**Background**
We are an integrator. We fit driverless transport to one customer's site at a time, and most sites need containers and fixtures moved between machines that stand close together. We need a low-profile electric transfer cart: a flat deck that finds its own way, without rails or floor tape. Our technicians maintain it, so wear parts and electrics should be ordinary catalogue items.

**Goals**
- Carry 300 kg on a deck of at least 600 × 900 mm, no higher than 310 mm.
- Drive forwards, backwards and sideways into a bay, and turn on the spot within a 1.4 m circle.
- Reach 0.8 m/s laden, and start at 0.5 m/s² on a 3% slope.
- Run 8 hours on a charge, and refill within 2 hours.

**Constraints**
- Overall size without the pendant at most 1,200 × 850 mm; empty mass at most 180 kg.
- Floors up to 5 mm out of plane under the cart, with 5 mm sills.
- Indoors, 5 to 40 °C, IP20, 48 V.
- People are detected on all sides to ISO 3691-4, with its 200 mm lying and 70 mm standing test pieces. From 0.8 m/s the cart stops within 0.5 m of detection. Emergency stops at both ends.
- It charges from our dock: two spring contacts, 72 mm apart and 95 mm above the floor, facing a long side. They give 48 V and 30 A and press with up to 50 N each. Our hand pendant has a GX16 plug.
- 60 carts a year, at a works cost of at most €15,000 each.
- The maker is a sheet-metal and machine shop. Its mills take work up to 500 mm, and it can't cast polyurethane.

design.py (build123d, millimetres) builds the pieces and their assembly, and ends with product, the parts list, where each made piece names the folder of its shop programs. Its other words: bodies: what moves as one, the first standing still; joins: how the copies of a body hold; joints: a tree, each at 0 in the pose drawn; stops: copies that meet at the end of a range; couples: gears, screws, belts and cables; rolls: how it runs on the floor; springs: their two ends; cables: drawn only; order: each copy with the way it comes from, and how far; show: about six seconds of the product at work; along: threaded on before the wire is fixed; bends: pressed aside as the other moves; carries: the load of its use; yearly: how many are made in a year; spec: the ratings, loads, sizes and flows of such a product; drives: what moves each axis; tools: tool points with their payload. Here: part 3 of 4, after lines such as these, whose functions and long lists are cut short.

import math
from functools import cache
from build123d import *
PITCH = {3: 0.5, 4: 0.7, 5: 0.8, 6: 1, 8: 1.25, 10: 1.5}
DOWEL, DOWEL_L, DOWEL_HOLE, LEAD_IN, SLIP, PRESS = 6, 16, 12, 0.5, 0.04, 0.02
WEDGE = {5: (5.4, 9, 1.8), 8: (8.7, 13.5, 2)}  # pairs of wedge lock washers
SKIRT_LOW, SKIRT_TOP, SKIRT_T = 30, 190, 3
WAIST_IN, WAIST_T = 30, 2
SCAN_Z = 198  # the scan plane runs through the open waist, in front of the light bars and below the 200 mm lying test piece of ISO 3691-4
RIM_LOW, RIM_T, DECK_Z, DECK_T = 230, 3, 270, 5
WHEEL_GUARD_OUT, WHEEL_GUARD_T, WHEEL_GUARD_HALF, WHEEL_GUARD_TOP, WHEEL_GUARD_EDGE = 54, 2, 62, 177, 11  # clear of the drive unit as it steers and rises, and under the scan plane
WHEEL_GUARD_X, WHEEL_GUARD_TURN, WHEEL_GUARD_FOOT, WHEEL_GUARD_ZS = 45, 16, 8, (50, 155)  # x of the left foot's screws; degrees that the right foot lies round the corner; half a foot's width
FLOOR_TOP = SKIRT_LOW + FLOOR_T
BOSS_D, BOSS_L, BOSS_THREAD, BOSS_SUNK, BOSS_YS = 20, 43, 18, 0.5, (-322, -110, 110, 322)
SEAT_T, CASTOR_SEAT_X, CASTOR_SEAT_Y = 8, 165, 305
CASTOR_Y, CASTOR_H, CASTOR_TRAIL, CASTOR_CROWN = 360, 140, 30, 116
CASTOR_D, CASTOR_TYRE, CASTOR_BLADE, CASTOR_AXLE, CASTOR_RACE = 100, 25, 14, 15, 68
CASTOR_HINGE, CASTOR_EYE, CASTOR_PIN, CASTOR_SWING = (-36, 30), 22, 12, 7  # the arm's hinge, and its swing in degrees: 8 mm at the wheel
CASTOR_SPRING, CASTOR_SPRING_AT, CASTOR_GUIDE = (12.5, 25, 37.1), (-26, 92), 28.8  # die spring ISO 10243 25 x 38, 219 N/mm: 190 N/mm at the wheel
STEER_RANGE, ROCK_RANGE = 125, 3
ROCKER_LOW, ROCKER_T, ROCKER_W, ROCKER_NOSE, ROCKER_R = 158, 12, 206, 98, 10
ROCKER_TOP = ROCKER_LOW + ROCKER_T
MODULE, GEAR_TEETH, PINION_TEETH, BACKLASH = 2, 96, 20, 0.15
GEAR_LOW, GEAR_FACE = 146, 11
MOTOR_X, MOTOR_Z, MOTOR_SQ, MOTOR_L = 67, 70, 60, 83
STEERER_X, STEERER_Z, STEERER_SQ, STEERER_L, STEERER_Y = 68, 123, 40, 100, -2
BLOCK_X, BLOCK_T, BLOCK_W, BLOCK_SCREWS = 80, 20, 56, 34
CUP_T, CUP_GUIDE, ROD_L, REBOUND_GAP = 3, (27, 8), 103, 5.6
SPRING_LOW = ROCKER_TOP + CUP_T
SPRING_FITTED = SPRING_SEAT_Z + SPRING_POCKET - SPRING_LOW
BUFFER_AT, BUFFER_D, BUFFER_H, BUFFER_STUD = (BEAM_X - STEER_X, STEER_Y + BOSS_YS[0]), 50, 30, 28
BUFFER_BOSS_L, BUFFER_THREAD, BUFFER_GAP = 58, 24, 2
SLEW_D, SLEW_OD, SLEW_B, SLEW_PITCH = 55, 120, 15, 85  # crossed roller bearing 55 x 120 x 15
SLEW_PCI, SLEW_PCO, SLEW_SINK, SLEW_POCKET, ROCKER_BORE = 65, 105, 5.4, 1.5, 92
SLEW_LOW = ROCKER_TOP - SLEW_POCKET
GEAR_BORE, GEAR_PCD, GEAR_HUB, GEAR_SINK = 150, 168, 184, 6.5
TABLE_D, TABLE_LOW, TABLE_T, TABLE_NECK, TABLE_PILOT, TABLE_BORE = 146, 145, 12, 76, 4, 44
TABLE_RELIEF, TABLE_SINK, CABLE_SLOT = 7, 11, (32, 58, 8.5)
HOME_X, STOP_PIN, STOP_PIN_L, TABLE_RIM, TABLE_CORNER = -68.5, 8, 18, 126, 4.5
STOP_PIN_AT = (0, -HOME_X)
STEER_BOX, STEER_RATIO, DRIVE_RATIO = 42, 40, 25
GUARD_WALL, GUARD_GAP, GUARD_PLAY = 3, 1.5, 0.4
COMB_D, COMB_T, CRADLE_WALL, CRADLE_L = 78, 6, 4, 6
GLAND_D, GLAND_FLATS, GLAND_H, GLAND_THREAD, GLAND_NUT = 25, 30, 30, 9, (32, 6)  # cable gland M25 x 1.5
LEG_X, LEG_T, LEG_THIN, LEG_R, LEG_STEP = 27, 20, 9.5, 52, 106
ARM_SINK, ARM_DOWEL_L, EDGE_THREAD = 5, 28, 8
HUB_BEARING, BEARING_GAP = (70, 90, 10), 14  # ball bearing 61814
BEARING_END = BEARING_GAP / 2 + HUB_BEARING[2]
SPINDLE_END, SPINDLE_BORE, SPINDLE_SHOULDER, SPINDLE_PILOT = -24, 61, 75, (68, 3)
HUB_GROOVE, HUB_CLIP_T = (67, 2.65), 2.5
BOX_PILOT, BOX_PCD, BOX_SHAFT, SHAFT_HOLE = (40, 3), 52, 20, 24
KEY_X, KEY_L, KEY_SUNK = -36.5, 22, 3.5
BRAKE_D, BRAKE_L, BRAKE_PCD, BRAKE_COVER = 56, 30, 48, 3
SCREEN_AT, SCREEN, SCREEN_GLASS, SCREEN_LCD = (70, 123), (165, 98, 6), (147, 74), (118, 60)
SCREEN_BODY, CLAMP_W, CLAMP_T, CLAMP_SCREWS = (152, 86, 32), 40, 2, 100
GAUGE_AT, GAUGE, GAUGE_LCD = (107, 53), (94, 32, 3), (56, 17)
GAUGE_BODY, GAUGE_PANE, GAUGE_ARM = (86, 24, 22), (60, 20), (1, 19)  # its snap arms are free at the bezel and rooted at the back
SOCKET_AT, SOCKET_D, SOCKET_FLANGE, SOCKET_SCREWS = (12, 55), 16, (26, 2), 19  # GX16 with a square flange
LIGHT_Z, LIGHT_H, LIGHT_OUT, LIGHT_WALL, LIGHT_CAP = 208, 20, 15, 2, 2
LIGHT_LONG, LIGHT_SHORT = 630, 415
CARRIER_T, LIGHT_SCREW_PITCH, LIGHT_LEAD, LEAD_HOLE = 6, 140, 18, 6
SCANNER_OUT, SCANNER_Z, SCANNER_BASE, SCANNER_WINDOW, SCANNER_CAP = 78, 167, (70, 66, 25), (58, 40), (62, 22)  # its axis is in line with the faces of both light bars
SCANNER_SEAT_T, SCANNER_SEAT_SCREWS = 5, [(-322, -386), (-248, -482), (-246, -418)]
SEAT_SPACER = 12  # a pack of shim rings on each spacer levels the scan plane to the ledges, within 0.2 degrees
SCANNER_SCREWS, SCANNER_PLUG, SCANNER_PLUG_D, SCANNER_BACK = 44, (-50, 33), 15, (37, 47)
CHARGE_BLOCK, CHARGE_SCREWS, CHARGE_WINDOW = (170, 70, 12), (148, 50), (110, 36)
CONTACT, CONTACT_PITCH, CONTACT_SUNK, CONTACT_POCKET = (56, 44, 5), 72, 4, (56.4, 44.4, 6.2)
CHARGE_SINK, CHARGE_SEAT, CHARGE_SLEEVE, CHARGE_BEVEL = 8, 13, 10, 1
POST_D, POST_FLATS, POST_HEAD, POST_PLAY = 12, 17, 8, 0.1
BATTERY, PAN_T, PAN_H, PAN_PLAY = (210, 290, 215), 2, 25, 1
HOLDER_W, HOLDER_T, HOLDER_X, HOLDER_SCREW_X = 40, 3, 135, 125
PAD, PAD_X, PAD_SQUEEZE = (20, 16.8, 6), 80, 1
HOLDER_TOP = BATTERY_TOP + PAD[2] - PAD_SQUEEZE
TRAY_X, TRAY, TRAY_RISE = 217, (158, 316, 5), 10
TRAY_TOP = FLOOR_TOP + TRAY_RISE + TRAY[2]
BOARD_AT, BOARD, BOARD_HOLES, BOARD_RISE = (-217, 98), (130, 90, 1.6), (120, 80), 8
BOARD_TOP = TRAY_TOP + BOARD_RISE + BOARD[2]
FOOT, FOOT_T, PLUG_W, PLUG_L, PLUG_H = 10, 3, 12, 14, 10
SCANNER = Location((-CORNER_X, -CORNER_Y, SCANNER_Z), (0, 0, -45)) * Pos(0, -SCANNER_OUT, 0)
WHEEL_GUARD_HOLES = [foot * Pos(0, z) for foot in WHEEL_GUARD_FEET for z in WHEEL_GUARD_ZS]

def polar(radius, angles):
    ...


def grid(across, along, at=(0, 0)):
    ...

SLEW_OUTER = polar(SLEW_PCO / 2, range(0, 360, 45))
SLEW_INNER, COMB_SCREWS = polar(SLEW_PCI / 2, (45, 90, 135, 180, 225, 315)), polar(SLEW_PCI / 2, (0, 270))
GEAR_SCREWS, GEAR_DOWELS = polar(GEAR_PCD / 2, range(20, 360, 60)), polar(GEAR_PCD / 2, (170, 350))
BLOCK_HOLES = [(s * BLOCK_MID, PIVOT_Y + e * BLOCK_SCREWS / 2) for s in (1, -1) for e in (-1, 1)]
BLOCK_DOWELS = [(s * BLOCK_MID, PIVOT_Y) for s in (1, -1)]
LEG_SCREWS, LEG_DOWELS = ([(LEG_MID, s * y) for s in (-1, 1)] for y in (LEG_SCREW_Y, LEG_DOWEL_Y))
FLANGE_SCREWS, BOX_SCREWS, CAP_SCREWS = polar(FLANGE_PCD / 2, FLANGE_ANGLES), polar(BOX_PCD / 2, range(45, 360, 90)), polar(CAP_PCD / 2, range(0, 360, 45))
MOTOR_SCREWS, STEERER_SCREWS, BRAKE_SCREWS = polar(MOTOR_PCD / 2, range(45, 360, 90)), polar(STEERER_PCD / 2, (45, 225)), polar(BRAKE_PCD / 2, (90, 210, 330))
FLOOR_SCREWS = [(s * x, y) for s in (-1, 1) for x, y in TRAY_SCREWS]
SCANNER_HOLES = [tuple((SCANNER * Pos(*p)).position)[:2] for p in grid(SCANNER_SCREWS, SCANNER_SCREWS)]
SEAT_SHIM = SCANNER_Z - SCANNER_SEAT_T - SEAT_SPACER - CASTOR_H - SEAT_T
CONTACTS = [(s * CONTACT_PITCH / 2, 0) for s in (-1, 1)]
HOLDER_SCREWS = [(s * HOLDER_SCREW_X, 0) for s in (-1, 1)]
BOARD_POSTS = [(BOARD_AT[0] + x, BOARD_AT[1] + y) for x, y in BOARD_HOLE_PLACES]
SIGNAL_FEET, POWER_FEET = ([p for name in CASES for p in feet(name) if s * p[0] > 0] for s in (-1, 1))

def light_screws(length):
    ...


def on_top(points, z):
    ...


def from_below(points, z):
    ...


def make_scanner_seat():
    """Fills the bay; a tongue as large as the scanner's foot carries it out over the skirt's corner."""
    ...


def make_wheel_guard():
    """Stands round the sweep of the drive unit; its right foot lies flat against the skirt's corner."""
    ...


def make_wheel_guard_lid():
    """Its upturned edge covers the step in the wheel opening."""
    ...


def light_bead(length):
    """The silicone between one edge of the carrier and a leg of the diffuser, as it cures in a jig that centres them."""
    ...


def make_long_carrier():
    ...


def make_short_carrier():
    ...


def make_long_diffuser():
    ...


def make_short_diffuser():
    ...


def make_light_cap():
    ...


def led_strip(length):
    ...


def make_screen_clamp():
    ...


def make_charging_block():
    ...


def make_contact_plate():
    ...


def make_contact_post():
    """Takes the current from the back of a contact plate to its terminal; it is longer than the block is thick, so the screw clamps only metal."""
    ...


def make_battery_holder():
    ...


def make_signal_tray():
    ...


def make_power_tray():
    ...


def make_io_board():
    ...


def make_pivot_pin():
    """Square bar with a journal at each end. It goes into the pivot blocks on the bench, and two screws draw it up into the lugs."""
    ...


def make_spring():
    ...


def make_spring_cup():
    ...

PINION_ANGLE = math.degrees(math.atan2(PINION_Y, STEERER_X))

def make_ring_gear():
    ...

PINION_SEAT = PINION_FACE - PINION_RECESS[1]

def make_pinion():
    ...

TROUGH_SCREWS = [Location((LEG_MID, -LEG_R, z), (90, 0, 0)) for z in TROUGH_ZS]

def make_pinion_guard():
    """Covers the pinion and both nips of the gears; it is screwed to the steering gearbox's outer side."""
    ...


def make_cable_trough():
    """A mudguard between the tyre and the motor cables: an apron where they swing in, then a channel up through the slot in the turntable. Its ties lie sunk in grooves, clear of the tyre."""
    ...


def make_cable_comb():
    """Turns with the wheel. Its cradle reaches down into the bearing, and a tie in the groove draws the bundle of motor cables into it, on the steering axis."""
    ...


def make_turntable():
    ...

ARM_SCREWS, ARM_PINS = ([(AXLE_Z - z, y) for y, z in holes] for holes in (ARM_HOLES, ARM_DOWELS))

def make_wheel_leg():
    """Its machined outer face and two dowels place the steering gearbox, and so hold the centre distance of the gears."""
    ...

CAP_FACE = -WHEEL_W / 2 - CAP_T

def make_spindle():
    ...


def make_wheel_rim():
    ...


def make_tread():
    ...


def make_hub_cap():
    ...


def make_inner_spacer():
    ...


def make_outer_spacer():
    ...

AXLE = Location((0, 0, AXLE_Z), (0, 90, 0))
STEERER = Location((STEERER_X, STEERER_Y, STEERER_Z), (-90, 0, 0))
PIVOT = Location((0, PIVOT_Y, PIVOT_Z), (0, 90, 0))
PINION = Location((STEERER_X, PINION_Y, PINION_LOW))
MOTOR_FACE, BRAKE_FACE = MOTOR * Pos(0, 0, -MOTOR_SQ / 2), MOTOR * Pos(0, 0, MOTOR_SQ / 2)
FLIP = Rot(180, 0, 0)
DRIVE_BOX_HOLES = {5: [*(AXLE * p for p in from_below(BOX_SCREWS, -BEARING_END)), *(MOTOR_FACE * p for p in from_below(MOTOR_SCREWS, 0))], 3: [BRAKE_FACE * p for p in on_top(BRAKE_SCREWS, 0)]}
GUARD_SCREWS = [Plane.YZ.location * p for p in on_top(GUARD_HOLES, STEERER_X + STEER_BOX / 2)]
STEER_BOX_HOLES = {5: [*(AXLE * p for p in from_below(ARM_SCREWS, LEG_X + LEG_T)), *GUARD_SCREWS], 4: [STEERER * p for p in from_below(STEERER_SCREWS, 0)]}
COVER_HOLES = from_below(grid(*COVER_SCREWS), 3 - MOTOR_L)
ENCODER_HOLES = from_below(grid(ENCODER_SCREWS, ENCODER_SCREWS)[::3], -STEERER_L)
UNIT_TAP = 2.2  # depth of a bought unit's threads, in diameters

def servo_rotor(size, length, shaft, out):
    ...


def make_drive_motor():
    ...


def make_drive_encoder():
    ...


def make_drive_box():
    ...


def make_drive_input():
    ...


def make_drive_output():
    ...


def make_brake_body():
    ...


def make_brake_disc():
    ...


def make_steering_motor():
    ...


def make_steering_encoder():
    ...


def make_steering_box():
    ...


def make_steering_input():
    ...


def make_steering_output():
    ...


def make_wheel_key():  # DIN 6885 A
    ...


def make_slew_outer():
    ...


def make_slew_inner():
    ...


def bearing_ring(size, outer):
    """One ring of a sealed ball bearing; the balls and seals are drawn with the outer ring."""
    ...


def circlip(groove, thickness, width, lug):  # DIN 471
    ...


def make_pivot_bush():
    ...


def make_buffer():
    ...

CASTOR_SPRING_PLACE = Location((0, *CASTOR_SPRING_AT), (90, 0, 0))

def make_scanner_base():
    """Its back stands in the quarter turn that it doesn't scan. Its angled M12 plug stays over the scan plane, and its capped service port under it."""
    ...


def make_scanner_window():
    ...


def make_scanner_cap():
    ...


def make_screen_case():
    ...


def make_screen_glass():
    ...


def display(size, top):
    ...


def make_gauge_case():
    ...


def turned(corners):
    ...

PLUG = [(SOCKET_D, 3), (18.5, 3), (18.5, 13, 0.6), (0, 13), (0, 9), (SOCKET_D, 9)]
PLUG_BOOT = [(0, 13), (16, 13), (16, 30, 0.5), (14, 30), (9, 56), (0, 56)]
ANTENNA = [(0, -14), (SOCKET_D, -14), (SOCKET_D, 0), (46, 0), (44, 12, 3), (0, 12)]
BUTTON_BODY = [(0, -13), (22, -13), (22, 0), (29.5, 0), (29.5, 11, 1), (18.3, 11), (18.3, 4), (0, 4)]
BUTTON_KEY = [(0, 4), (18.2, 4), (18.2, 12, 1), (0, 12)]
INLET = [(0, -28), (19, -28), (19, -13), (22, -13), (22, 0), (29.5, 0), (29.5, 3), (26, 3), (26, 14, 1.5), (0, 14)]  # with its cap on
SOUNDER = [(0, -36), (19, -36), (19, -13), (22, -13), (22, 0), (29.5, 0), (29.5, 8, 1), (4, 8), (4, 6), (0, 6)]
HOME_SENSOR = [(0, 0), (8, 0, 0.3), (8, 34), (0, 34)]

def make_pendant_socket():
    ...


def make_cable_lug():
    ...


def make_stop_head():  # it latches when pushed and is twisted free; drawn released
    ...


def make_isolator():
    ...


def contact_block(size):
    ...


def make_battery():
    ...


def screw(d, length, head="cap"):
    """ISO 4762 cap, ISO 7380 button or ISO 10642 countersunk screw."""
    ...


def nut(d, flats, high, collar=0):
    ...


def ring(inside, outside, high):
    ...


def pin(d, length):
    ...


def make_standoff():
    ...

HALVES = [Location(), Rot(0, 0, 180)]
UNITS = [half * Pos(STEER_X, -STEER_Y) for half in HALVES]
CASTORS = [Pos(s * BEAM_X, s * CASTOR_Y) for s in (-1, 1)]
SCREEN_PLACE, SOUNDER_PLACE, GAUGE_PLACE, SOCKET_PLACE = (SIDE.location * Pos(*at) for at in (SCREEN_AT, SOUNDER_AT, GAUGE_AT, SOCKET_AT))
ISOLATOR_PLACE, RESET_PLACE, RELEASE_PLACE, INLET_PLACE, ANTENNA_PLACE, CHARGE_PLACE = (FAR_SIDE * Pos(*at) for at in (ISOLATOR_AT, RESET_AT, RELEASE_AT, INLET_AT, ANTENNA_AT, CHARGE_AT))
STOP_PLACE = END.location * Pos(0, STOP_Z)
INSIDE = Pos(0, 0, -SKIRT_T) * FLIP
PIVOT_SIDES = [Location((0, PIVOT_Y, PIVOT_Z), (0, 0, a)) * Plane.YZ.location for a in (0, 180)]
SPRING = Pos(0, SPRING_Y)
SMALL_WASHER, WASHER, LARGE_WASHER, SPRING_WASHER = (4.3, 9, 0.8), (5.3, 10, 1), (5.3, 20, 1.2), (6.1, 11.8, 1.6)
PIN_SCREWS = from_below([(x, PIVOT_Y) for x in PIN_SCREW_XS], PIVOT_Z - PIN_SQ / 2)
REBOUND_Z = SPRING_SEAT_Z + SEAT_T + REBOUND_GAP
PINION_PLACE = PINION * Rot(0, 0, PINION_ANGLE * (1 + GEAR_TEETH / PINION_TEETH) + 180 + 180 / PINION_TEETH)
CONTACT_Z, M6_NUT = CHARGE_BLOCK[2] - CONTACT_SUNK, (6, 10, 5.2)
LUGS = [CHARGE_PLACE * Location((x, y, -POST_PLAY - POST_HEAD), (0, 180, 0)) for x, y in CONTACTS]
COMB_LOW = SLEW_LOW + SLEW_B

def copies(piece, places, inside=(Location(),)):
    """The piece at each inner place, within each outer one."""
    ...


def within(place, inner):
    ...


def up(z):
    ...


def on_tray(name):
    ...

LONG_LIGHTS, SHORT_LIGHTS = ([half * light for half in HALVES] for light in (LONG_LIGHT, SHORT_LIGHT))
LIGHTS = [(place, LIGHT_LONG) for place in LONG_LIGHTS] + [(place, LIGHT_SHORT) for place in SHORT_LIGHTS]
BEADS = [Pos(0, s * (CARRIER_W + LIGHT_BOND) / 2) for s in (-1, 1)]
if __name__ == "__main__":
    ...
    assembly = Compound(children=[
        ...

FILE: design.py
        *copies(screw(8, 25), UNITS, on_top(BLOCK_HOLES, ROCKER_TOP)),  # Block screw

        *copies(pin(DOWEL, DOWEL_L), UNITS, on_top(BLOCK_DOWELS + GEAR_DOWELS, ROCKER_LOW - DOWEL_L / 2) + on_top(LEG_DOWELS, TABLE_LOW - DOWEL_L / 2 - 2)),  # Dowel
        *copies(make_pivot_bush(), UNITS, [side * up(BLOCK_X) * Rot(0, 180, 0) for side in PIVOT_SIDES]),  # Pivot bush
        *copies(make_pivot_pin(), UNITS, PIVOT_SIDES[0]),  # Pivot pin
        *copies(ring(*WEDGE[8]), UNITS, PIN_SCREWS),  # Pin washer
        *copies(screw(8, 50), UNITS, [place * up(WEDGE[8][2]) for place in PIN_SCREWS]),  # Pin screw
        *copies(turned([(0, -ROD_L), (10, -ROD_L, 0.6), (10, 0, 0.6), (0, 0)]), UNITS, SPRING * up(ROCKER_LOW + 1 + ROD_L)),  # Spring rod
        *copies(nut(10, 16, 5), UNITS, SPRING * up(SPRING_LOW + CUP_GUIDE[1])),  # Rod lock nut
        *copies(make_spring_cup(), UNITS, SPRING * up(ROCKER_TOP)),  # Spring cup
        *copies(make_spring(), UNITS, SPRING * up(SPRING_LOW)),  # Spring
        *copies(nut(10, 16, 8.4, 3), UNITS, SPRING * up(REBOUND_Z)),  # Rebound nut
        *copies(make_buffer(), UNITS, Pos(*BUFFER_AT, ROCKER_TOP + BUFFER_GAP)),  # Buffer
        *copies(nut(10, 16, 5), UNITS, Pos(*BUFFER_AT, DECK_Z - BOSS_SUNK - BUFFER_BOSS_L - 5)),  # Buffer nut
        *copies(pin(STOP_PIN, STOP_PIN_L), UNITS, Pos(*STOP_PIN_AT, ROCKER_TOP - STOP_PIN_L)),  # Stop pin
        *copies(turned(HOME_SENSOR), UNITS, Pos(HOME_X, 0, ROCKER_LOW)),  # Home sensor
        *copies(nut(8, 13, 4), UNITS, Pos(HOME_X, 0, ROCKER_TOP) * Rot(0, 0, 30)),  # Sensor nut

        *copies(make_ring_gear(), UNITS, up(GEAR_LOW)),  # Ring gear
        *copies(screw(6, 16), UNITS, on_top(GEAR_SCREWS, ROCKER_TOP - GEAR_SINK)),  # Gear screw
        *copies(make_slew_outer(), UNITS, up(SLEW_LOW)),  # Slewing bearing outer ring
        *copies(make_slew_inner(), UNITS, up(SLEW_LOW)),  # Slewing bearing inner ring
        *copies(screw(5, 20), UNITS, on_top(SLEW_OUTER, SLEW_LOW + SLEW_B - SLEW_SINK)),  # Outer ring screw
        *copies(screw(5, 20), UNITS, from_below(SLEW_INNER, TABLE_LOW + TABLE_SINK)),  # Inner ring screw
        *copies(make_cable_comb(), UNITS, up(COMB_LOW)),  # Cable comb
        *copies(ring(*WASHER), UNITS, on_top(COMB_SCREWS, COMB_LOW + COMB_T)),  # Comb washer
        *copies(screw(5, 14), UNITS, on_top(COMB_SCREWS, COMB_LOW + COMB_T + WASHER[2])),  # Comb screw
        *copies(make_turntable(), UNITS, up(TABLE_LOW)),  # Turntable
        *copies(make_wheel_leg(), UNITS, AXLE * up(LEG_X)),  # Wheel leg
        *copies(screw(10, 30, "flat"), UNITS, on_top(LEG_SCREWS, TABLE_LOW + TABLE_T)),  # Leg screw
        *copies(make_steering_box(), UNITS),  # Steering gearbox
        *copies(make_steering_input(), UNITS, STEERER),  # Steering gearbox input
        *copies(make_steering_output(), UNITS, PINION_PLACE),  # Steering gearbox output
        *copies(pin(DOWEL, ARM_DOWEL_L), UNITS, within(AXLE, on_top(ARM_PINS, LEG_X))),  # Steering gearbox dowel
        *copies(screw(5, 25), UNITS, within(AXLE, from_below(ARM_SCREWS, LEG_X + ARM_SINK))),  # Steering gearbox screw
        *copies(make_steering_motor(), UNITS, STEERER),  # Steering motor
        *copies(servo_rotor(STEERER_SQ, STEERER_L - 12, 8, 20), UNITS, STEERER),  # Steering motor rotor
        *copies(make_steering_encoder(), UNITS, STEERER),  # Steering encoder
        *copies(screw(3, 6, "button"), UNITS, within(STEERER, ENCODER_HOLES)),  # Encoder screw
        *copies(screw(4, 14), UNITS, within(STEERER, from_below(STEERER_SCREWS, -7))),  # Steering motor screw
        *copies(make_pinion(), UNITS, PINION_PLACE),  # Pinion
        *copies(ring(*LARGE_WASHER), UNITS, PINION * up(PINION_SEAT)),  # Pinion washer
        *copies(screw(5, 10, "button"), UNITS, PINION * up(PINION_SEAT + LARGE_WASHER[2])),  # Pinion screw
        *copies(make_pinion_guard(), UNITS),  # Pinion guard
        *copies(ring(*WASHER), UNITS, [place * up(GUARD_WALL) for place in GUARD_SCREWS]),  # Guard washer
        *copies(screw(5, 10), UNITS, [place * up(GUARD_WALL + WASHER[2]) for place in GUARD_SCREWS]),  # Guard screw
        *copies(make_cable_trough(), UNITS),  # Cable trough
        *copies(ring(*SMALL_WASHER), UNITS, [place * up(GUARD_WALL) for place in TROUGH_SCREWS]),  # Trough washer
        *copies(screw(4, 10), UNITS, [place * up(GUARD_WALL + SMALL_WASHER[2]) for place in TROUGH_SCREWS]),  # Trough screw

        *copies(make_spindle(), UNITS, AXLE),  # Spindle
        *copies(screw(6, 16), UNITS, within(AXLE, on_top(FLANGE_SCREWS, LEG_X + LEG_THIN))),  # Spindle screw
        *copies(make_drive_box(), UNITS),  # Drive gearbox
        *copies(make_drive_input(), UNITS, MOTOR_FACE),  # Drive gearbox input
        *copies(make_drive_output(), UNITS, AXLE),  # Drive gearbox output
        *copies(screw(5, 16, "flat"), UNITS, within(AXLE, from_below(BOX_SCREWS, SPINDLE_END))),  # Drive gearbox screw
        *copies(make_drive_motor(), UNITS, MOTOR_FACE),  # Drive motor
        *copies(servo_rotor(MOTOR_SQ, MOTOR_L - 3, 14, 25), UNITS, MOTOR_FACE),  # Drive motor rotor
        *copies(make_drive_encoder(), UNITS, MOTOR_FACE),  # Drive encoder
        *copies(screw(3, 6, "button"), UNITS, within(MOTOR_FACE, COVER_HOLES)),  # Motor cover screw
        *copies(screw(5, 16), UNITS, within(MOTOR_FACE, from_below(MOTOR_SCREWS, -7))),  # Drive motor screw
        *copies(make_brake_body(), UNITS, BRAKE_FACE),  # Brake
        *copies(make_brake_disc(), UNITS, BRAKE_FACE),  # Brake disc
        *copies(screw(3, 35), UNITS, within(BRAKE_FACE, on_top(BRAKE_SCREWS, BRAKE_L))),  # Brake screw
        *copies(make_wheel_rim(), UNITS, AXLE),  # Wheel rim
        *copies(make_tread(), UNITS, AXLE),  # Tread
        *copies(bearing_ring(HUB_BEARING, True), UNITS, [AXLE * up(z) for z in (BEARING_GAP / 2, -BEARING_END)]),  # Wheel bearing outer ring
        *copies(bearing_ring(HUB_BEARING, False), UNITS, [AXLE * up(z) for z in (BEARING_GAP / 2, -BEARING_END)]),  # Wheel bearing inner ring
        *copies(make_inner_spacer(), UNITS, AXLE * up(-BEARING_GAP / 2)),  # Inner spacer
        *copies(make_outer_spacer(), UNITS, AXLE * up(-BEARING_GAP / 2)),  # Outer spacer
        *copies(circlip(HUB_GROOVE[0], HUB_CLIP_T, 4.5, 7), UNITS, AXLE * up(-BEARING_END - HUB_CLIP_T - 0.05)),  # Wheel circlip
        *copies(make_wheel_key(), UNITS, AXLE * Pos(BOX_SHAFT / 2 - KEY_SUNK, 0, KEY_X)),  # Wheel key
        *copies(make_hub_cap(), UNITS, AXLE),  # Hub cap
        *copies(screw(5, 16), UNITS, within(AXLE, from_below(CAP_SCREWS, CAP_FACE))),  # Cap screw

        *copies(make_wheel_guard(), HALVES),  # Wheel guard
        *copies(make_wheel_guard_lid(), HALVES, up(WHEEL_GUARD_TOP)),  # Wheel guard lid
        *copies(screw(4, 6, "button"), HALVES, [hole * up(WHEEL_GUARD_T) for hole in WHEEL_GUARD_HOLES]),  # Wheel guard screw

        *copies(make_scanner_seat(), HALVES, up(SCANNER_Z - SCANNER_SEAT_T)),  # Scanner seat
        *copies(ring(5.3, 10, SEAT_SPACER), HALVES, on_top(SCANNER_SEAT_SCREWS, CASTOR_H + SEAT_T)),  # Seat spacer
        *copies(ring(5.1, 10, SEAT_SHIM), HALVES, on_top(SCANNER_SEAT_SCREWS, CASTOR_H + SEAT_T + SEAT_SPACER)),  # Seat shim
        *copies(ring(*WEDGE[5]), HALVES, on_top(SCANNER_SEAT_SCREWS, SCANNER_Z)),  # Seat washer
        *copies(screw(5, 30), HALVES, on_top(SCANNER_SEAT_SCREWS, SCANNER_Z + WEDGE[5][2])),  # Seat screw
        *copies(make_scanner_base(), HALVES, SCANNER),  # Scanner
        *copies(make_scanner_window(), HALVES, SCANNER),  # Scanner window
        *copies(make_scanner_cap(), HALVES, SCANNER),  # Scanner cap
        *copies(screw(4, 12, "button"), HALVES, from_below(SCANNER_HOLES, SCANNER_Z - SCANNER_SEAT_T)),  # Scanner screw
        *copies(make_long_carrier(), LONG_LIGHTS),  # Long light carrier
        *copies(make_short_carrier(), SHORT_LIGHTS),  # Short light carrier
        *copies(led_strip(LIGHT_LONG), LONG_LIGHTS, up(CARRIER_T)),  # Long LED strip
        *copies(led_strip(LIGHT_SHORT), SHORT_LIGHTS, up(CARRIER_T)),  # Short LED strip
        *copies(make_long_diffuser(), LONG_LIGHTS, up(LIGHT_OUT) * FLIP),  # Long diffuser
        *copies(make_short_diffuser(), SHORT_LIGHTS, up(LIGHT_OUT) * FLIP),  # Short diffuser
        *copies(light_bead(LIGHT_LONG), LONG_LIGHTS, BEADS),  # Long sealant bead
        *copies(light_bead(LIGHT_SHORT), SHORT_LIGHTS, BEADS),  # Short sealant bead
        *copies(make_light_cap(), [place * half * Pos(length / 2 - LIGHT_CAP, 0) for place, length in LIGHTS for half in HALVES]),  # Light cap
        *copies(screw(4, 6, "button"), [place * Pos(x, 0, -WAIST_T) * FLIP for place, length in LIGHTS for x in light_screws(length)]),  # Light screw

        SCREEN_PLACE * make_screen_case(),  # Screen-1
        SCREEN_PLACE * make_screen_glass(),  # Screen glass-1
        SCREEN_PLACE * display(SCREEN_LCD, SCREEN[2] - 0.5),  # Screen display-1
        SCREEN_PLACE * make_screen_clamp(),  # Screen clamp-1
        *copies(screw(4, 8), SCREEN_PLACE, from_below([(s * CLAMP_SCREWS / 2, 0) for s in (-1, 1)], -SCREEN_BODY[2] - 0.1 - CLAMP_T)),  # Clamp screw
        GAUGE_PLACE * make_gauge_case(),  # Gauge-1
        GAUGE_PLACE * display(GAUGE_PANE, GAUGE[2] - 0.5),  # Gauge display-1
        SOUNDER_PLACE * turned(SOUNDER),  # Sounder-1
        SOCKET_PLACE * make_pendant_socket(),  # Pendant socket-1
        *copies(screw(3, 6, "button"), SOCKET_PLACE, on_top(grid(SOCKET_SCREWS, SOCKET_SCREWS), SOCKET_FLANGE[1])),  # Socket screw
        SOCKET_PLACE * turned(PLUG),  # Pendant plug-1
        SOCKET_PLACE * turned(PLUG_BOOT),  # Plug boot-1
        ANTENNA_PLACE * turned(ANTENNA),  # Antenna-1
        ANTENNA_PLACE * INSIDE * nut(SOCKET_D, 19, 3),  # Panel nut-1
        *copies(turned(BUTTON_BODY), HALVES, STOP_PLACE),  # Stop button
        *copies(make_stop_head(), HALVES, STOP_PLACE),  # Stop button head
        *copies(contact_block((30, 38, 34)), HALVES, STOP_PLACE),  # Stop button contacts
        RESET_PLACE * turned(BUTTON_BODY),  # Reset button-1
        RESET_PLACE * turned(BUTTON_KEY),  # Reset button key-1
        RESET_PLACE * contact_block((30, 30, 26)),  # Reset button contacts-1
        RELEASE_PLACE * turned(BUTTON_BODY),  # Brake release button-1
        RELEASE_PLACE * turned(BUTTON_KEY),  # Brake release key-1
        RELEASE_PLACE * contact_block((30, 30, 26)),  # Brake release contacts-1
        INLET_PLACE * turned(INLET),  # Charge socket-1
        ISOLATOR_PLACE * make_isolator(),  # Isolator-1
        ISOLATOR_PLACE * contact_block((48, 48, 34)),  # Isolator contacts-1
        *copies(nut(22, 26, 6), [STOP_PLACE, HALVES[1] * STOP_PLACE, RESET_PLACE, RELEASE_PLACE, ISOLATOR_PLACE, INLET_PLACE, SOUNDER_PLACE], INSIDE),  # Button nut
        CHARGE_PLACE * make_charging_block(),  # Charging block-1
        *copies(make_contact_plate(), CHARGE_PLACE, on_top(CONTACTS, CONTACT_Z)),  # Contact plate
        *copies(make_contact_post(), CHARGE_PLACE, on_top(CONTACTS, -POST_PLAY)),  # Contact post
        *copies(screw(6, 30, "flat"), CHARGE_PLACE, on_top(CONTACTS, CONTACT_Z + CONTACT[2])),  # Contact screw
        *copies(ring(6.4, CHARGE_SLEEVE, CHARGE_BLOCK[2] - CHARGE_SINK), CHARGE_PLACE, on_top(grid(*CHARGE_SCREWS), 0)),  # Charging block sleeve
        *copies(ring(6.4, 12, 1.6), CHARGE_PLACE, on_top(grid(*CHARGE_SCREWS), CHARGE_BLOCK[2] - CHARGE_SINK)),  # Charging block washer
        *copies(screw(6, 16), CHARGE_PLACE, on_top(grid(*CHARGE_SCREWS), CHARGE_BLOCK[2] - CHARGE_SINK + 1.6)),  # Charging block screw
        *copies(nut(*M6_NUT), CHARGE_PLACE, from_below(grid(*CHARGE_SCREWS), -SKIRT_T)),  # Charging nut
        *copies(make_cable_lug(), LUGS),  # Ring terminal
        *copies(ring(*SPRING_WASHER), LUGS, up(1)),  # Terminal washer
        *copies(nut(*M6_NUT), LUGS, up(1 + SPRING_WASHER[2])),  # Terminal nut

        up(FLOOR_TOP + PAN_T) * make_battery(),  # Battery-1
        up(FLOOR_TOP) * make_battery_holder(),  # Battery holder-1
        *copies(turned([(0, -PAD[2]), (PAD[1], -PAD[2]), (PAD[0], 0), (0, 0)]), on_top([(-PAD_X, 0), (PAD_X, 0)], HOLDER_TOP)),  # Battery pad
        *copies(ring(*WEDGE[5]), on_top(HOLDER_SCREWS, FLOOR_TOP + HOLDER_T)),  # Holder washer
        *copies(screw(5, 10), on_top(HOLDER_SCREWS, FLOOR_TOP + HOLDER_T + WEDGE[5][2])),  # Holder screw
        up(TRAY_TOP - TRAY[2]) * make_signal_tray(),  # Signal tray-1
        up(TRAY_TOP - TRAY[2]) * make_power_tray(),  # Power tray-1
        *copies(ring(5.3, 10, TRAY_RISE), on_top(FLOOR_SCREWS, FLOOR_TOP)),  # Tray spacer
        *copies(screw(5, 20), on_top(FLOOR_SCREWS, TRAY_TOP)),  # Tray screw
        *on_tray("Computer"),  # Computer
        *on_tray("Safety controller"),  # Safety controller
        *on_tray("Radio"),  # Radio
        *on_tray("Inertial sensor"),  # Inertial sensor
        *on_tray("Servo driver"),  # Servo driver
        *on_tray("Contactor"),  # Contactor
        *on_tray("Precharge resistor"),  # Precharge resistor
        *on_tray("Fuse holder"),  # Fuse holder
        *on_tray("Converter"),  # Converter
        *on_tray("Fuse block"),  # Fuse block
        *copies(screw(4, 8), on_top(SIGNAL_FEET + POWER_FEET, TRAY_TOP + FOOT_T)),  # Foot screw
        *copies(make_standoff(), on_top(BOARD_POSTS, TRAY_TOP)),  # Standoff
        Pos(*BOARD_AT, TRAY_TOP + BOARD_RISE) * make_io_board(),  # IO board-1
        *copies(screw(3, 6), on_top(BOARD_POSTS, BOARD_TOP)),  # Board screw
    ])


# The product

def made(name, material, finish, **more):
    return {name: {"folder": name.lower().replace(" ", "_"), "material": material, "finish": finish, **more}}


def unit(bought, *parts):
    """A bought unit: the name, material, finish, grams and threads of each of its parts."""
    return {name: {"bought": bought, "material": material, "finish": finish, "grams": grams, **({"threads": threads[0]} if threads else {})} for name, material, finish, grams, *threads in parts}


def thread(d, place, depth, male=False, pitch=None):
    return {"male": male, "d": d, "pitch": pitch or PITCH[d], "from": point(place), "to": point(place * up(-depth))}


def unit_threads(holes):
    return [thread(d, place, UNIT_TAP * d) for d, places in holes.items() for place in places]


def point(place):
    return [round(v, 3) for v in place.position]


def named(piece, *numbers):
    return [f"{piece}-{n}" for n in numbers]


def first(piece, count):
    return named(piece, *range(1, count + 1))


GREY, BLACK, STEEL, ALU, PLASTIC = "#5d5b58 paint", "#1f1e1e paint", "mild steel S235", "aluminium 6061-T6", "ABS"
BUTTON_THREAD, SOCKET_THREAD = [thread(22, up(0), 13, True, 1.5)], [thread(SOCKET_D, up(0), 14, True, 1)]
COLLAR_THREAD = [thread(22, up(-9.5), 3.5, False, 1.5)]
# Screws without a lock nut or lock washers go in with medium thread lock; the charging contacts get contact grease instead
STANDARD = {
    "ISO4762 M3x6": ["Board screw"], "ISO4762 M3x35": ["Brake screw"], "ISO4762 M4x8": ["Clamp screw", "Foot screw"], "ISO4762 M4x10": ["Trough screw"], "ISO7380 M4x12": ["Scanner screw"],
    "ISO4762 M4x14": ["Steering motor screw"], "ISO4762 M5x10": ["Holder screw", "Guard screw"], "ISO4762 M5x14": ["Comb screw"], "ISO4762 M5x16": ["Drive motor screw", "Cap screw"],
    "ISO4762 M5x20": ["Outer ring screw", "Inner ring screw", "Tray screw"], "ISO4762 M5x25": ["Steering gearbox screw"], "ISO4762 M5x30": ["Seat screw"], "ISO4762 M6x16": ["Gear screw", "Spindle screw", "Charging block screw"],
    "ISO4762 M8x16": ["Castor screw"], "ISO4762 M8x25": ["Block screw"], "ISO4762 M8x50": ["Pin screw"], "ISO7380 M3x6": ["Socket screw", "Motor cover screw", "Encoder screw"], "ISO7380 M4x6": ["Light screw", "Wheel guard screw"],
    "ISO7380 M5x10": ["Strap screw", "Pinion screw"], "ISO10642 M5x16": ["Drive gearbox screw"], "ISO10642 M6x30": ["Contact screw"], "ISO10642 M8x20": ["Deck screw"], "ISO10642 M10x30": ["Leg screw"],
    "ISO7089 M4": ["Trough washer"], "ISO7089 M5": ["Comb washer", "Guard washer"], "ISO7089 M6": ["Charging block washer"], "ISO4032 M6": ["Charging nut", "Terminal nut"],
    "ISO4035 M10": ["Rod lock nut", "Buffer nut"], "ISO7040 M10": ["Rebound nut"],
    "ISO4035 M8x1": ["Sensor nut"],  # with this fine thread it is sold as ISO 8675
    f"ROD M10x{ROD_L}": ["Spring rod"], "ISO2338 6x16": ["Dowel"], "ISO2338 6x28": ["Steering gearbox dowel"], "ISO2338 8x18": ["Stop pin"], "FOOT 20x6": ["Battery pad"],
}
PIECES = {name: {"bought": size} for size, names in STANDARD.items() for name in names}
for name in ("Seat screw", "Socket screw", "Cap screw", "Motor cover screw", "Encoder screw"):
    PIECES[name]["finish"] = "zinc steel"
for name in ("Floor plate", "Bulkhead", "Long beam", "Beam cap", "Cross beam", "Buffer boss", "Castor post", "Castor seat", "Spring seat", "Pivot lug", "Deck boss", "Screen skirt", "Charge skirt", "Ledge", "Waist wall", "Scanner bay wall", "Battery pan", "Cable hanger", "Wheel guard", "Wheel guard lid"):
    PIECES |= made(name, STEEL, GREY)

for entry in (
    made("Pinion guard", "PA12", "black plastic"), made("Cable trough", "PA12", "black plastic"), made("Cable comb", "PA12", "black plastic"),
    made("Deck plate", STEEL, BLACK), made("Deck rim", STEEL, BLACK), made("Earthing strap", "rubber NBR", "black rubber"),  # the strap is of a conductive grade
    made("Rocker", ALU, "aluminium"), made("Pivot block", ALU, "aluminium"), made("Pivot pin", "steel C45", "blackened steel"),
    made("Spring", "spring steel", "blackened steel"), made("Spring cup", "free-cutting steel 11SMnPb30", "zinc steel"),
    made("Ring gear", "alloy steel 42CrMo4", "steel"), made("Pinion", "case-hardening steel 16MnCr5", "steel"), made("Turntable", "steel C45", "blackened steel"),
    made("Wheel leg", "steel C45", "blackened steel"), made("Spindle", "steel C45", "blackened steel"), made("Wheel rim", "steel C45", "blackened steel"),
    made("Tread", "TPU", "#9a6a34 plastic"), made("Hub cap", "steel C45", "blackened steel"), made("Inner spacer", STEEL, "blackened steel"), made("Outer spacer", STEEL, "blackened steel"),
    made("Scanner seat", "aluminium 5052-H32", "aluminium"), made("Long light carrier", "aluminium 6063-T6", "aluminium"), made("Short light carrier", "aluminium 6063-T6", "aluminium"),
    made("Long diffuser", "PC", "#ff4636 plastic"), made("Short diffuser", "PC", "#ff4636 plastic"), made("Light cap", "PA12", "#b8b4b0 plastic"),
    made("Screen clamp", "galvanised steel DX51D", "zinc steel"), made("Charging block", "phenolic laminate", "black plastic"), made("Contact plate", "copper", "copper"), made("Contact post", "brass C360", "brass"),
    made("Battery holder", STEEL, "zinc steel"), made("Signal tray", "aluminium 5052-H32", "aluminium"), made("Power tray", "aluminium 5052-H32", "aluminium"),

    unit("sprung twin-wheel swivel castor 100, polyurethane, ball races, top plate 100 x 85, 140 high, 190 N/mm, 8 mm of travel, 300 kg",
         ("Castor plate", "steel", "zinc steel", 620), ("Castor fork", "steel", "zinc steel", 680), ("Castor arm", "steel", "zinc steel", 560), ("Castor spring", "spring steel", "red paint", 65),
         ("Castor wheel", "polyurethane on aluminium", "#9a6a34 plastic", 420)),
    unit("servo motor 60 mm, 48 V 400 W 11 A, 1.27 N m, 3000 rpm, IP65, with 2500-line encoder",
         ("Drive motor", "aluminium", "black paint", 900, unit_threads({3: COVER_HOLES})), ("Drive motor rotor", "steel", "steel", 300), ("Drive encoder", "aluminium", "#e2e0dc paint", 30)),
    unit("right-angle hypoid planetary gearbox 60, 25:1, 40 N m and 100 N m peak, through input shaft, sealed",
         ("Drive gearbox", "aluminium", "black paint", 1150, unit_threads(DRIVE_BOX_HOLES)), ("Drive gearbox input", "steel", "steel", 130), ("Drive gearbox output", "steel", "steel", 430)),
    unit("spring-applied brake 1.3 N m, 24 V 9 W, bore 8, 56 x 29, enclosed, IP54, with 1 mm steel friction plate", ("Brake", "steel", "zinc steel", 325), ("Brake disc", "steel", "black", 25)),
    unit("servo motor 40 mm, 48 V 100 W 3.5 A, 0.32 N m, 3000 rpm, IP65, with brake and absolute encoder",
         ("Steering motor", "aluminium", "black paint", 480), ("Steering motor rotor", "steel", "steel", 130), ("Steering encoder", "aluminium", "#b4b2ae paint", 30, unit_threads({3: ENCODER_HOLES}))),
    unit("right-angle planetary gearbox 42, 40:1, 18 N m and 36 N m peak, sealed, splined shaft 6 x 13 x 16", ("Steering gearbox", "aluminium", "black paint", 520, unit_threads(STEER_BOX_HOLES)),
         ("Steering gearbox input", "steel", "steel", 260), ("Steering gearbox output", "steel", "steel", 60, [thread(5, up(PINION_SEAT - 0.2), 12)])),
    unit("bolted crossed roller bearing 55 x 120 x 15, static 29.5 kN",
         ("Slewing bearing outer ring", "bearing steel", "ground steel", 631), ("Slewing bearing inner ring", "bearing steel", "ground steel", 369, [thread(5, place, SLEW_B) for place in on_top(SLEW_INNER + COMB_SCREWS, SLEW_B)])),
    unit("ball bearing 61814-2RS 70 x 90 x 10, clearance C3", ("Wheel bearing outer ring", "bearing steel", "ground steel", 95), ("Wheel bearing inner ring", "bearing steel", "ground steel", 45)),
    unit("flanged composite bush 20 x 23 x 21.5, flange 30", ("Pivot bush", "mild steel strip with sintered bronze and PTFE lining", "tin-plated steel", 19.62)),
    unit("shaft circlip DIN 471 70 x 2.5, groove 67 x 2.65", ("Wheel circlip", "spring steel", "blackened steel", 22)),
    unit("parallel key DIN 6885 A 6 x 6 x 22", ("Wheel key", "steel C45", "steel", 6)),
    unit("large or penny washer M5, 20 x 1.2, zinc steel", ("Pinion washer", "steel", "zinc steel", 2.8)), unit("large or penny washer M5, 20 x 1.2, zinc steel", ("Strap washer", "steel", "zinc steel", 2.8)),
    *(unit("pair of wedge lock washers M5, 5.4 x 9 x 1.8", (name, "steel", "zinc steel", 0.5)) for name in ("Seat washer", "Holder washer")),
    *(unit("pair of wedge lock washers M8, 8.7 x 13.5 x 2", (name, "steel", "zinc steel", 1.3)) for name in ("Castor washer", "Pin washer")),
    unit("spring lock washer M6, DIN 127 B, 6.1 x 11.8 x 1.6", ("Terminal washer", "steel", "zinc steel", 0.9)), unit("insulated cable lug M6 for 6 mm2", ("Ring terminal", "copper, tinned", "tin", 2)),
    unit("buffer 50 x 30, polyurethane rubber 80 Shore A, 850 N/mm, stud M10 x 28", ("Buffer", "polyurethane rubber", "black rubber", 120, [thread(10, up(BUFFER_H + BUFFER_STUD), BUFFER_STUD, True)])),
    unit("inductive proximity sensor M8, flush, range 2 mm, 24 V PNP", ("Home sensor", "stainless steel", "stainless steel", 15, [thread(8, up(34), 34, True, 1)])),
    unit("rubber matting, checker pattern, 5 mm, cut to size", ("Mat", "rubber NR", "#2b2928 rubber", 2900)),  # cut from the roll and punched by hand; bars that the cuts would cross are left off
    unit("rubber grommet for a 40 mm hole, 40 x 32, 5 mm panel", ("Grommet", "rubber", "black rubber", 8)), unit("rubber grommet for a 12 mm hole, 12 x 8, 2 mm panel", ("Lead grommet", "rubber", "black rubber", 0.9)),
    unit("rubber grommet for a 25 mm hole, 25 x 19, 3 mm panel", ("Loop grommet", "rubber", "black rubber", 3)),
    unit("cable gland M25 x 1.5, nylon, with an insert for four cables of 5 to 7 mm", ("Loop gland", "PA6", "grey plastic", 19, [thread(GLAND_D, up(0), GLAND_THREAD, True, 1.5)])),
    unit("panel nut M25 x 1.5", ("Gland nut", "PA6", "grey plastic", 3, [thread(GLAND_D, up(GLAND_NUT[1]), GLAND_NUT[1], False, 1.5)])),
    unit("steel spacer M6 x 4", ("Charging block sleeve", "steel", "zinc steel", 1.5)),
    unit("aluminium round spacer M5 x 10, plain, outside 10", ("Tray spacer", "aluminium", "aluminium", 1.5)),
    unit(f"aluminium round spacer M5 x {SEAT_SPACER}, plain, outside 10", ("Seat spacer", "aluminium", "aluminium", 1.8)),
    unit(f"shim rings DIN 988 5 x 10, 0.1 to 1 thick, stacked to {SEAT_SHIM}", ("Seat shim", "steel", "steel", 0.9)),  # each pack is drawn as one ring
    unit("hexagon standoff M3 x 8, male and female", ("Standoff", "brass", "brass", 1.7, [thread(3, up(0), 6, True), thread(3, up(BOARD_RISE), 6)])),
    unit(f"laser scanner 270 degrees, scan plane {SCAN_Z - SCANNER_Z} above its foot, 24 V 4 W, Ethernet and field outputs", ("Scanner", "aluminium", "#c9cbcb paint", 300, unit_threads({4: from_below(grid(SCANNER_SCREWS, SCANNER_SCREWS), 0)})),
         ("Scanner window", "PC", "#232a52 plastic", 70), ("Scanner cap", "PC", "black plastic", 40)),
    unit("LED strip red and green, 24 V 6 W, 600 long", ("Long LED strip", "polyimide", "white plastic", 16)), unit("LED strip red and green, 24 V 4 W, 380 long", ("Short LED strip", "polyimide", "white plastic", 10)),
    *(unit("clear neutral-cure silicone sealant for polycarbonate, ISO 11600 class 25 LM", (f"{size} sealant bead", "silicone sealant", "clear", grams)) for size, grams in (("Long", 1.9), ("Short", 1.3))),
    unit("touch screen 5 inch, 24 V 5 W", ("Screen", PLASTIC, "#d2d0cc plastic", 300, unit_threads({4: from_below([(s * CLAMP_SCREWS / 2, 0) for s in (-1, 1)], -SCREEN_BODY[2])})),
         ("Screen glass", "PET", "#24222a plastic", 10), ("Screen display", "PET", "#9fb0e6 plastic", 60)),
    unit("battery gauge 48 V, snap-in", ("Gauge", PLASTIC, "black plastic", 35), ("Gauge display", "PET", "#6fe8a8 plastic", 8)),
    unit("panel sounder 22 mm, 24 V, 85 dB", ("Sounder", "PA6", "black plastic", 25, BUTTON_THREAD)),
    unit("CAN input and output module 24 V 10 A, open board 130 x 90, 4 inputs, 12 outputs of 0.5 A, and two outlets with 3 A fuses", ("IO board", "FR4", "green", 120)),
    unit("circular panel socket GX16, square flange 26, 8 pins, 5 A", ("Pendant socket", "zinc", "chrome", 18, [thread(SOCKET_D, up(9), 7, True, 1)])),
    unit("circular cable plug GX16 with boot, 8 contacts, 5 A", ("Pendant plug", "zinc", "chrome", 10, [thread(SOCKET_D, up(9), 6, False, 1)]), ("Plug boot", "rubber", "black rubber", 8)),
    unit("puck antenna 2.4 and 5 GHz, stud M16", ("Antenna", PLASTIC, "black plastic", 40, SOCKET_THREAD)),
    unit("panel nut M16 x 1", ("Panel nut", "brass", "chrome", 3, [thread(SOCKET_D, up(3), 3, False, 1)])), unit("panel nut M22 x 1.5", ("Button nut", "PA6", "grey plastic", 3, [thread(22, up(6), 6, False, 1.5)])),
    unit("metal emergency stop 22 mm, short 40 mm head, two NC contacts, 24 V",
         ("Stop button", "zinc", "chrome", 30, BUTTON_THREAD), ("Stop button head", "PA6", "#d8301e plastic", 14), ("Stop button contacts", "PA6", "grey plastic", 28, COLLAR_THREAD)),
    unit("push button 22 mm, 1 NO, 24 V", ("Reset button", "zinc", "chrome", 30, BUTTON_THREAD), ("Reset button key", "PA6", "blue plastic", 3), ("Reset button contacts", "PA6", "grey plastic", 16, COLLAR_THREAD)),
    unit("push button 22 mm, 2 NO, 24 V", ("Brake release button", "zinc", "chrome", 30, BUTTON_THREAD), ("Brake release key", "PA6", "yellow plastic", 3), ("Brake release contacts", "PA6", "grey plastic", 18, COLLAR_THREAD)),
    unit("charging socket 22 mm with cap, two shrouded poles 60 V 20 A, and two NC pilot contacts 24 V that the plug opens", ("Charge socket", "PA6", "black plastic", 35, BUTTON_THREAD)),
    unit("battery isolator switch 22 mm, 60 V 100 A", ("Isolator", "PA6", "red plastic", 30, BUTTON_THREAD), ("Isolator contacts", "PA6", "grey plastic", 150, COLLAR_THREAD)),
    unit("lithium iron phosphate battery 48 V 50 Ah, 60 A and 120 A for 10 s, with protection board, thermistor and CAN", ("Battery", "steel case", "#27406b paint", 23000)),
    unit("fanless navigation computer 24 V 30 W", ("Computer", "aluminium", "#3a3d42 paint", 1000)),
    unit("two-channel safety controller 24 V 6 W, with scanner ports, two encoder inputs, safe stop 1, monitored contactor outputs, and 2 A outputs for torque off and brakes", ("Safety controller", "PA6", "yellow plastic", 650)),
    unit("wireless client 24 V 4 W", ("Radio", "aluminium", "#4a5560 paint", 220)), unit("inertial sensor, USB 5 V", ("Inertial sensor", "aluminium", "orange paint", 35)),
    unit("two-axis servo driver 48 V, 15 A and 40 A peak an axis, 24 V logic supply, safe torque off, encoder pass-through, brake chopper with resistor, CAN", ("Servo driver", "aluminium", "black paint", 700)),
    unit("DC contactor 60 V 100 A with mirror contact, coil 24 V 4 W", ("Contactor", "PA6", "black plastic", 280)), unit("twin fuse holder on one input stud, 80 V, with a slow 70 A fuse and a 25 A fuse", ("Fuse holder", "PA6", "black plastic", 110)),
    unit("wire-wound resistor 47 ohm 50 W, aluminium case", ("Precharge resistor", "aluminium", "aluminium", 35)),
    unit("DC converter 48 V to 24 V 10 A, fused", ("Converter", "aluminium", "aluminium", 550)), unit("distribution block 80 V 100 A, 3 rails, with fuses 2 x 30 A, 40 A and 10 A", ("Fuse block", "PA6", "grey plastic", 300)),
):
    PIECES |= entry
for name in ("Grommet", "Lead grommet", "Loop grommet"):
    PIECES[name]["flexible"] = True  # folded into its hole

BODIES, JOINTS, STOPS, COUPLES, SPRINGS, BENDS, DRIVES, JOINS = {"frame": []}, [], [], [], [], [], [], []
SIDES = ("front", "rear")


def put(names, way=None, travel=None, **more):
    step = {"put": [names] if isinstance(names, str) else names, **more}
    return step | ({"from": list(way), "travel": travel} if way else {})


def group(name, steps, way, travel=None, **more):
    return [{"group": name, "steps": steps}, put("@" + name, way, travel, **more)]


def from_inside(names, way):
    """Lowered between the beams, then moved out to the skirt."""
    return put(names, path=[[200 * v for v in way], [0, 0, 250]])


def hinge(name, on, moves, place, axis, **more):
    JOINTS.append({"name": name, "type": "hinge", "on": on, "moves": moves, "at": point(place), "axis": list(axis), **more})


ABOVE, BELOW = (0, 0, 1), (0, 0, -1)


def drive_unit(k):
    """Bodies, joints and drives of the front or rear drive unit; gives its steps of assembly."""
    side, place, s = SIDES[k], UNITS[k], 1 - 2 * k
    out, wheel_side, back, ahead = (s, 0, 0), (-s, 0, 0), (0, s, 0), (0, -s, 0)
    one = lambda *pieces: [f"{piece}-{k + 1}" for piece in pieces]
    each = lambda piece, count: named(piece, *range(k * count + 1, (k + 1) * count + 1))
    blocks, bushes, dowels, box_dowels = each("Pivot block", 2), each("Pivot bush", 2), each("Dowel", 6), each("Steering gearbox dowel", 2)
    hub_outer, hub_inner = each("Wheel bearing outer ring", 2), each("Wheel bearing inner ring", 2)
    rocker, steer, wheel, pinion, drive_rotor, steer_rotor = (f"{side} {body}" for body in ("rocker", "steering", "wheel", "pinion", "drive rotor", "steering rotor"))

    BODIES[rocker] = [*one("Rocker", "Ring gear", "Slewing bearing outer ring", "Spring rod", "Rod lock nut", "Spring cup", "Rebound nut", "Stop pin", "Home sensor", "Sensor nut"),
                      *blocks, *dowels[:4], *bushes, *each("Block screw", 4), *each("Gear screw", 6), *each("Outer ring screw", 8)]
    BODIES[steer] = [*one("Turntable", "Wheel leg", "Slewing bearing inner ring", "Spindle", "Drive gearbox", "Drive motor", "Drive encoder", "Brake", "Steering gearbox", "Steering motor", "Steering encoder", "Inner spacer", "Wheel circlip"),
                     *one("Pinion guard", "Cable comb", "Cable trough"),
                     *(copy for piece in ("Guard washer", "Guard screw", "Comb washer", "Comb screw", "Trough washer", "Trough screw", "Encoder screw") for copy in each(piece, 2)),
                     *dowels[4:], *box_dowels, *hub_inner, *each("Motor cover screw", 4), *each("Inner ring screw", 6), *each("Leg screw", 2), *each("Spindle screw", 4), *each("Drive gearbox screw", 4), *each("Drive motor screw", 4),
                     *each("Brake screw", 3), *each("Steering gearbox screw", 4), *each("Steering motor screw", 2)]
    BODIES[wheel] = [*one("Wheel rim", "Tread", "Hub cap", "Outer spacer", "Wheel key", "Drive gearbox output"), *hub_outer, *each("Cap screw", 8)]
    BODIES[pinion] = one("Pinion", "Steering gearbox output", "Pinion washer", "Pinion screw")
    BODIES[drive_rotor] = one("Drive motor rotor", "Drive gearbox input", "Brake disc")
    BODIES[steer_rotor] = one("Steering motor rotor", "Steering gearbox input")

    # The rocker's range is its travel over an uneven floor. The controller keeps the steering 5 degrees short of its stops, which spare the cables.
    hinge(rocker, "frame", rocker, place * PIVOT, out, range=[-ROCK_RANGE, ROCK_RANGE])
    hinge(steer, rocker, steer, place * up(SLEW_LOW), ABOVE, range=[-STEER_RANGE, STEER_RANGE])
    hinge(wheel, steer, wheel, place * AXLE, (1, 0, 0))
    hinge(pinion, steer, pinion, place * PINION, ABOVE)
    hinge(drive_rotor, steer, drive_rotor, place * MOTOR_FACE, back)
    hinge(steer_rotor, steer, steer_rotor, place * STEERER, back)
    STOPS.extend([{"joint": rocker, "at": ROCK_RANGE, "between": one("Rebound nut", "Spring seat")}, {"joint": rocker, "at": -ROCK_RANGE, "between": one("Rocker", "Buffer")},
                  *({"joint": steer, "at": end, "between": one("Turntable", "Stop pin")} for end in (-STEER_RANGE, STEER_RANGE))])
    BENDS.append(one("Buffer", "Rocker"))
    SPRINGS.append({"copy": f"Spring-{k + 1}", "from": [rocker, point(place * SPRING * up(SPRING_LOW))], "to": ["frame", point(place * SPRING * up(SPRING_LOW + SPRING_FITTED))]})
    COUPLES.extend([{"follows": pinion, "drive": steer, "ratio": GEAR_TEETH / PINION_TEETH, "between": one("Pinion", "Ring gear"), "planet": True},
                    {"follows": steer_rotor, "drive": pinion, "ratio": STEER_RATIO, "between": one("Steering gearbox input", "Steering gearbox output"), "unit": True},
                    {"follows": drive_rotor, "drive": wheel, "ratio": DRIVE_RATIO, "between": one("Drive gearbox input", "Drive gearbox output"), "unit": True}])
    DRIVES.extend([{"joint": steer, "by": one("Steering motor", "Steering motor rotor"), "rated": 53, "peak": 130, "speed": 93, "brake": True},
                   {"joint": wheel, "by": one("Drive motor", "Drive motor rotor"), "rated": 28, "peak": 80, "speed": 720, "brake": True}])
    # The tread bonds to the primed rim, and its knurled band keys it. Outer bearing rings, bushes and dowels are pressed in with retaining compound, rings and bushes against a shoulder.
    JOINS.extend([[*one("Tread", "Wheel rim"), "overmould"], *([a, b, "press"] for a, b in zip(bushes, blocks)), *([a, *one("Wheel rim"), "press"] for a in hub_outer),
                  *([a, b, "press"] for a, b in zip(dowels + box_dowels, [*blocks, *one("Ring gear") * 2, *one("Wheel leg") * 4])),
                  [*one("Stop pin", "Rocker"), "press"], [*one("Wheel circlip", "Spindle"), "snap"]])

    drive_train = [put(one("Drive gearbox", "Drive gearbox input", "Drive gearbox output")), put(one("Drive motor", "Drive motor rotor", "Drive encoder"), ahead, 30), put(each("Motor cover screw", 4), ahead, 10),
                   put(each("Drive motor screw", 4), ahead, 95), put(one("Brake", "Brake disc"), back, 20), put(each("Brake screw", 3), back, 40)]
    steer_train = [put(one("Steering gearbox", "Steering gearbox input", "Steering gearbox output")), put(one("Steering motor", "Steering motor rotor", "Steering encoder"), ahead, 25), put(each("Encoder screw", 2), ahead, 10),
                   put(each("Steering motor screw", 2), ahead, 110), put(one("Pinion guard"), ABOVE, 20), put(each("Guard washer", 2), out, 8), put(each("Guard screw", 2), out, 15),
                   put(one("Pinion"), ABOVE, 15), put(one("Pinion washer"), ABOVE, 10), put(one("Pinion screw"), ABOVE, 16)]
    rim = [put(one("Wheel rim")), put(one("Tread"), in_place="poured"),
           put([hub_outer[0], hub_inner[0]], wheel_side, 45), put(one("Outer spacer"), wheel_side, 35), put(one("Inner spacer"), wheel_side, 35), put([hub_outer[1], hub_inner[1]], wheel_side, 20)]
    table = [put(one("Wheel leg")), put(dowels[4:], ABOVE, 14), put(one("Turntable"), ABOVE, 15), put(each("Leg screw", 2), ABOVE, 50)]
    out_of_mesh = [round(s * v, 2) for v in (*polar(3 * MODULE, [PINION_ANGLE])[0], 0)]
    leg = [*group(f"{side} leg", table, BELOW, 35), put(each("Inner ring screw", 6), path=[[0, 0, -25], [-10 * s, 0, 0], [0, 0, -30]]),
           put(one("Cable trough"), path=[[0, 0, -25], [0, -90 * s, 0]]), put(each("Trough washer", 2), ahead, 8), put(each("Trough screw", 2), ahead, 15),
           put(one("Spindle"), wheel_side, 10), put(each("Spindle screw", 4), out, 30),
           *group(f"{side} drive train", drive_train, out, 100), put(each("Drive gearbox screw", 4), wheel_side, 40),
           *group(f"{side} steering train", steer_train, None, path=[out_of_mesh, [60 * s, 0, 0]]), put(box_dowels, wheel_side, 32), put(each("Steering gearbox screw", 4), wheel_side, 35),
           *group(f"{side} tyre", rim, None, path=[[-45 * s, 0, 0], [0, 0, -6], [-35 * s, 0, 0]]), put(one("Wheel circlip"), wheel_side, 30), put(one("Wheel key"), BELOW, 6), put(one("Hub cap"), wheel_side, 32), put(each("Cap screw", 8), wheel_side, 20)]
    pivot = [put(one("Pivot pin"))]
    for j, (way, inward) in enumerate(((out, wheel_side), (wheel_side, out))):
        pivot += group(f"{side} block {j + 1}", [put(blocks[j]), put(bushes[j], inward, 25), put(dowels[j], ABOVE, 12)], way, 28)
    whole = [put(one("Rocker")), put(one("Stop pin"), ABOVE, 20), *group(f"{side} pivot", pivot, BELOW, 15), put(each("Block screw", 4), ABOVE, 30),
             *group(f"{side} gear", [put(one("Ring gear")), put(dowels[2:4], ABOVE, 12)], BELOW, 15), put(each("Gear screw", 6), ABOVE, 25),
             put(one("Slewing bearing outer ring", "Slewing bearing inner ring"), ABOVE, 10), put(each("Outer ring screw", 8), ABOVE, 30),
             *leg, put(one("Cable comb"), ABOVE, 15), put(each("Comb washer", 2), ABOVE, 10), put(each("Comb screw", 2), ABOVE, 20), put(one("Home sensor"), ABOVE, 20), put(one("Sensor nut"), ABOVE, 25),
             put(one("Spring rod"), ABOVE, 15), *(put(one(piece), ABOVE, 95) for piece in ("Spring cup", "Rod lock nut", "Spring"))]
    return [*group(f"{side} buffer", [put(one("Buffer")), put(one("Buffer nut"), ABOVE, 25)], BELOW, 200), *group(f"{side} drive unit", whole, BELOW, 240),
            put(each("Pin washer", 2), BELOW, 10), put(each("Pin screw", 2), BELOW, 55), put(one("Rebound nut"), ABOVE, 30)]


def castor(k):
    fork, arm, wheels = (f"{SIDES[k]} {body}" for body in ("castor", "castor arm", "castor wheels"))
    spring, seat = f"Castor spring-{k + 1}", CASTORS[k] * CASTOR_SPRING_PLACE
    BODIES[fork], BODIES[arm], BODIES[wheels] = [f"Castor fork-{k + 1}", spring], named("Castor arm", k + 1), named("Castor wheel", 2 * k + 1, 2 * k + 2)
    hinge(fork, "frame", fork, CASTORS[k] * up(CASTOR_CROWN + 6), ABOVE)
    hinge(arm, fork, arm, CASTORS[k] * Pos(0, *CASTOR_HINGE), (1, 0, 0), range=[0, CASTOR_SWING])
    hinge(wheels, arm, wheels, CASTORS[k] * Pos(0, CASTOR_TRAIL, CASTOR_D / 2), (1, 0, 0))
    STOPS.extend({"joint": arm, "at": end, "between": [BODIES[arm][0], BODIES[fork][0]]} for end in (0, CASTOR_SWING))
    SPRINGS.append({"copy": spring, "from": [arm, point(seat)], "to": [fork, point(seat * up(CASTOR_SPRING[2]))]})
    four = range(4 * k + 1, 4 * k + 5)
    return [put([f"Castor plate-{k + 1}", *BODIES[fork], *BODIES[arm], *BODIES[wheels]], BELOW, 120), put(named("Castor washer", *four), BELOW, 10), put(named("Castor screw", *four), BELOW, 16)]


def wheel_guard(k):
    s, ahead, screws = 1 - 2 * k, (0, 2 * k - 1, 0), named("Wheel guard screw", *range(4 * k + 1, 4 * k + 5))
    (x, y), = polar(1, [270 + WHEEL_GUARD_TURN])
    return [*group(f"{SIDES[k]} wheel guard", [put(f"Wheel guard-{k + 1}"), put(f"Wheel guard lid-{k + 1}", ABOVE, 15)], ahead, 70),
            put(screws[:2], ahead, 12), put(screws[2:], (s * x, s * y, 0), 12)]


def light_bar(size, k, number, screws, way):
    """The steps that build one light bar and screw it to the waist."""
    carrier, strip, cover = (f"{size} {piece}-{k + 1}" for piece in ("light carrier", "LED strip", "diffuser"))
    along, caps = (-way[1], way[0], 0), named("Light cap", 2 * number + 1, 2 * number + 2)
    beads = named(f"{size} sealant bead", 2 * k + 1, 2 * k + 2)
    JOINS.extend([[strip, carrier, "glue"], *([bead, piece, "glue"] for bead in beads for piece in (carrier, cover)), *([cap, cover, "glue"] for cap in caps)])  # with clear silicone
    steps = [put(carrier), put(strip, way, 5), put(cover, way, 12), put(beads, in_place="poured"), put(caps[0], along, 8), put(caps[1], [-v for v in along], 8)]
    return [*group(f"light bar {number + 1}", steps, way, 35), put(named("Light screw", *screws), [-v for v in way], 12)]


def scanner(k):
    steps = [put(f"Scanner seat-{k + 1}"), put([f"{piece}-{k + 1}" for piece in ("Scanner", "Scanner window", "Scanner cap")], ABOVE, 10), put(named("Scanner screw", *range(4 * k + 1, 4 * k + 5)), BELOW, 15)]
    three = range(3 * k + 1, 3 * k + 4)
    return [put(named("Seat spacer", *three), ABOVE, 135), put(named("Seat shim", *three), ABOVE, 120), *group(f"{SIDES[k]} scanner", steps, ABOVE, 120),
            put(named("Seat washer", *three), ABOVE, 120), put(named("Seat screw", *three), ABOVE, 140)]


LEFT, RIGHT, FRONT, REAR = (-1, 0, 0), (1, 0, 0), (0, -1, 0), (0, 1, 0)
SKIRTS = ("Screen skirt-1", "Charge skirt-1")
WELDS = [("Battery pan-1", "Floor plate-1"), SKIRTS]  # MIG fillets; the skirt's seams are dressed flush
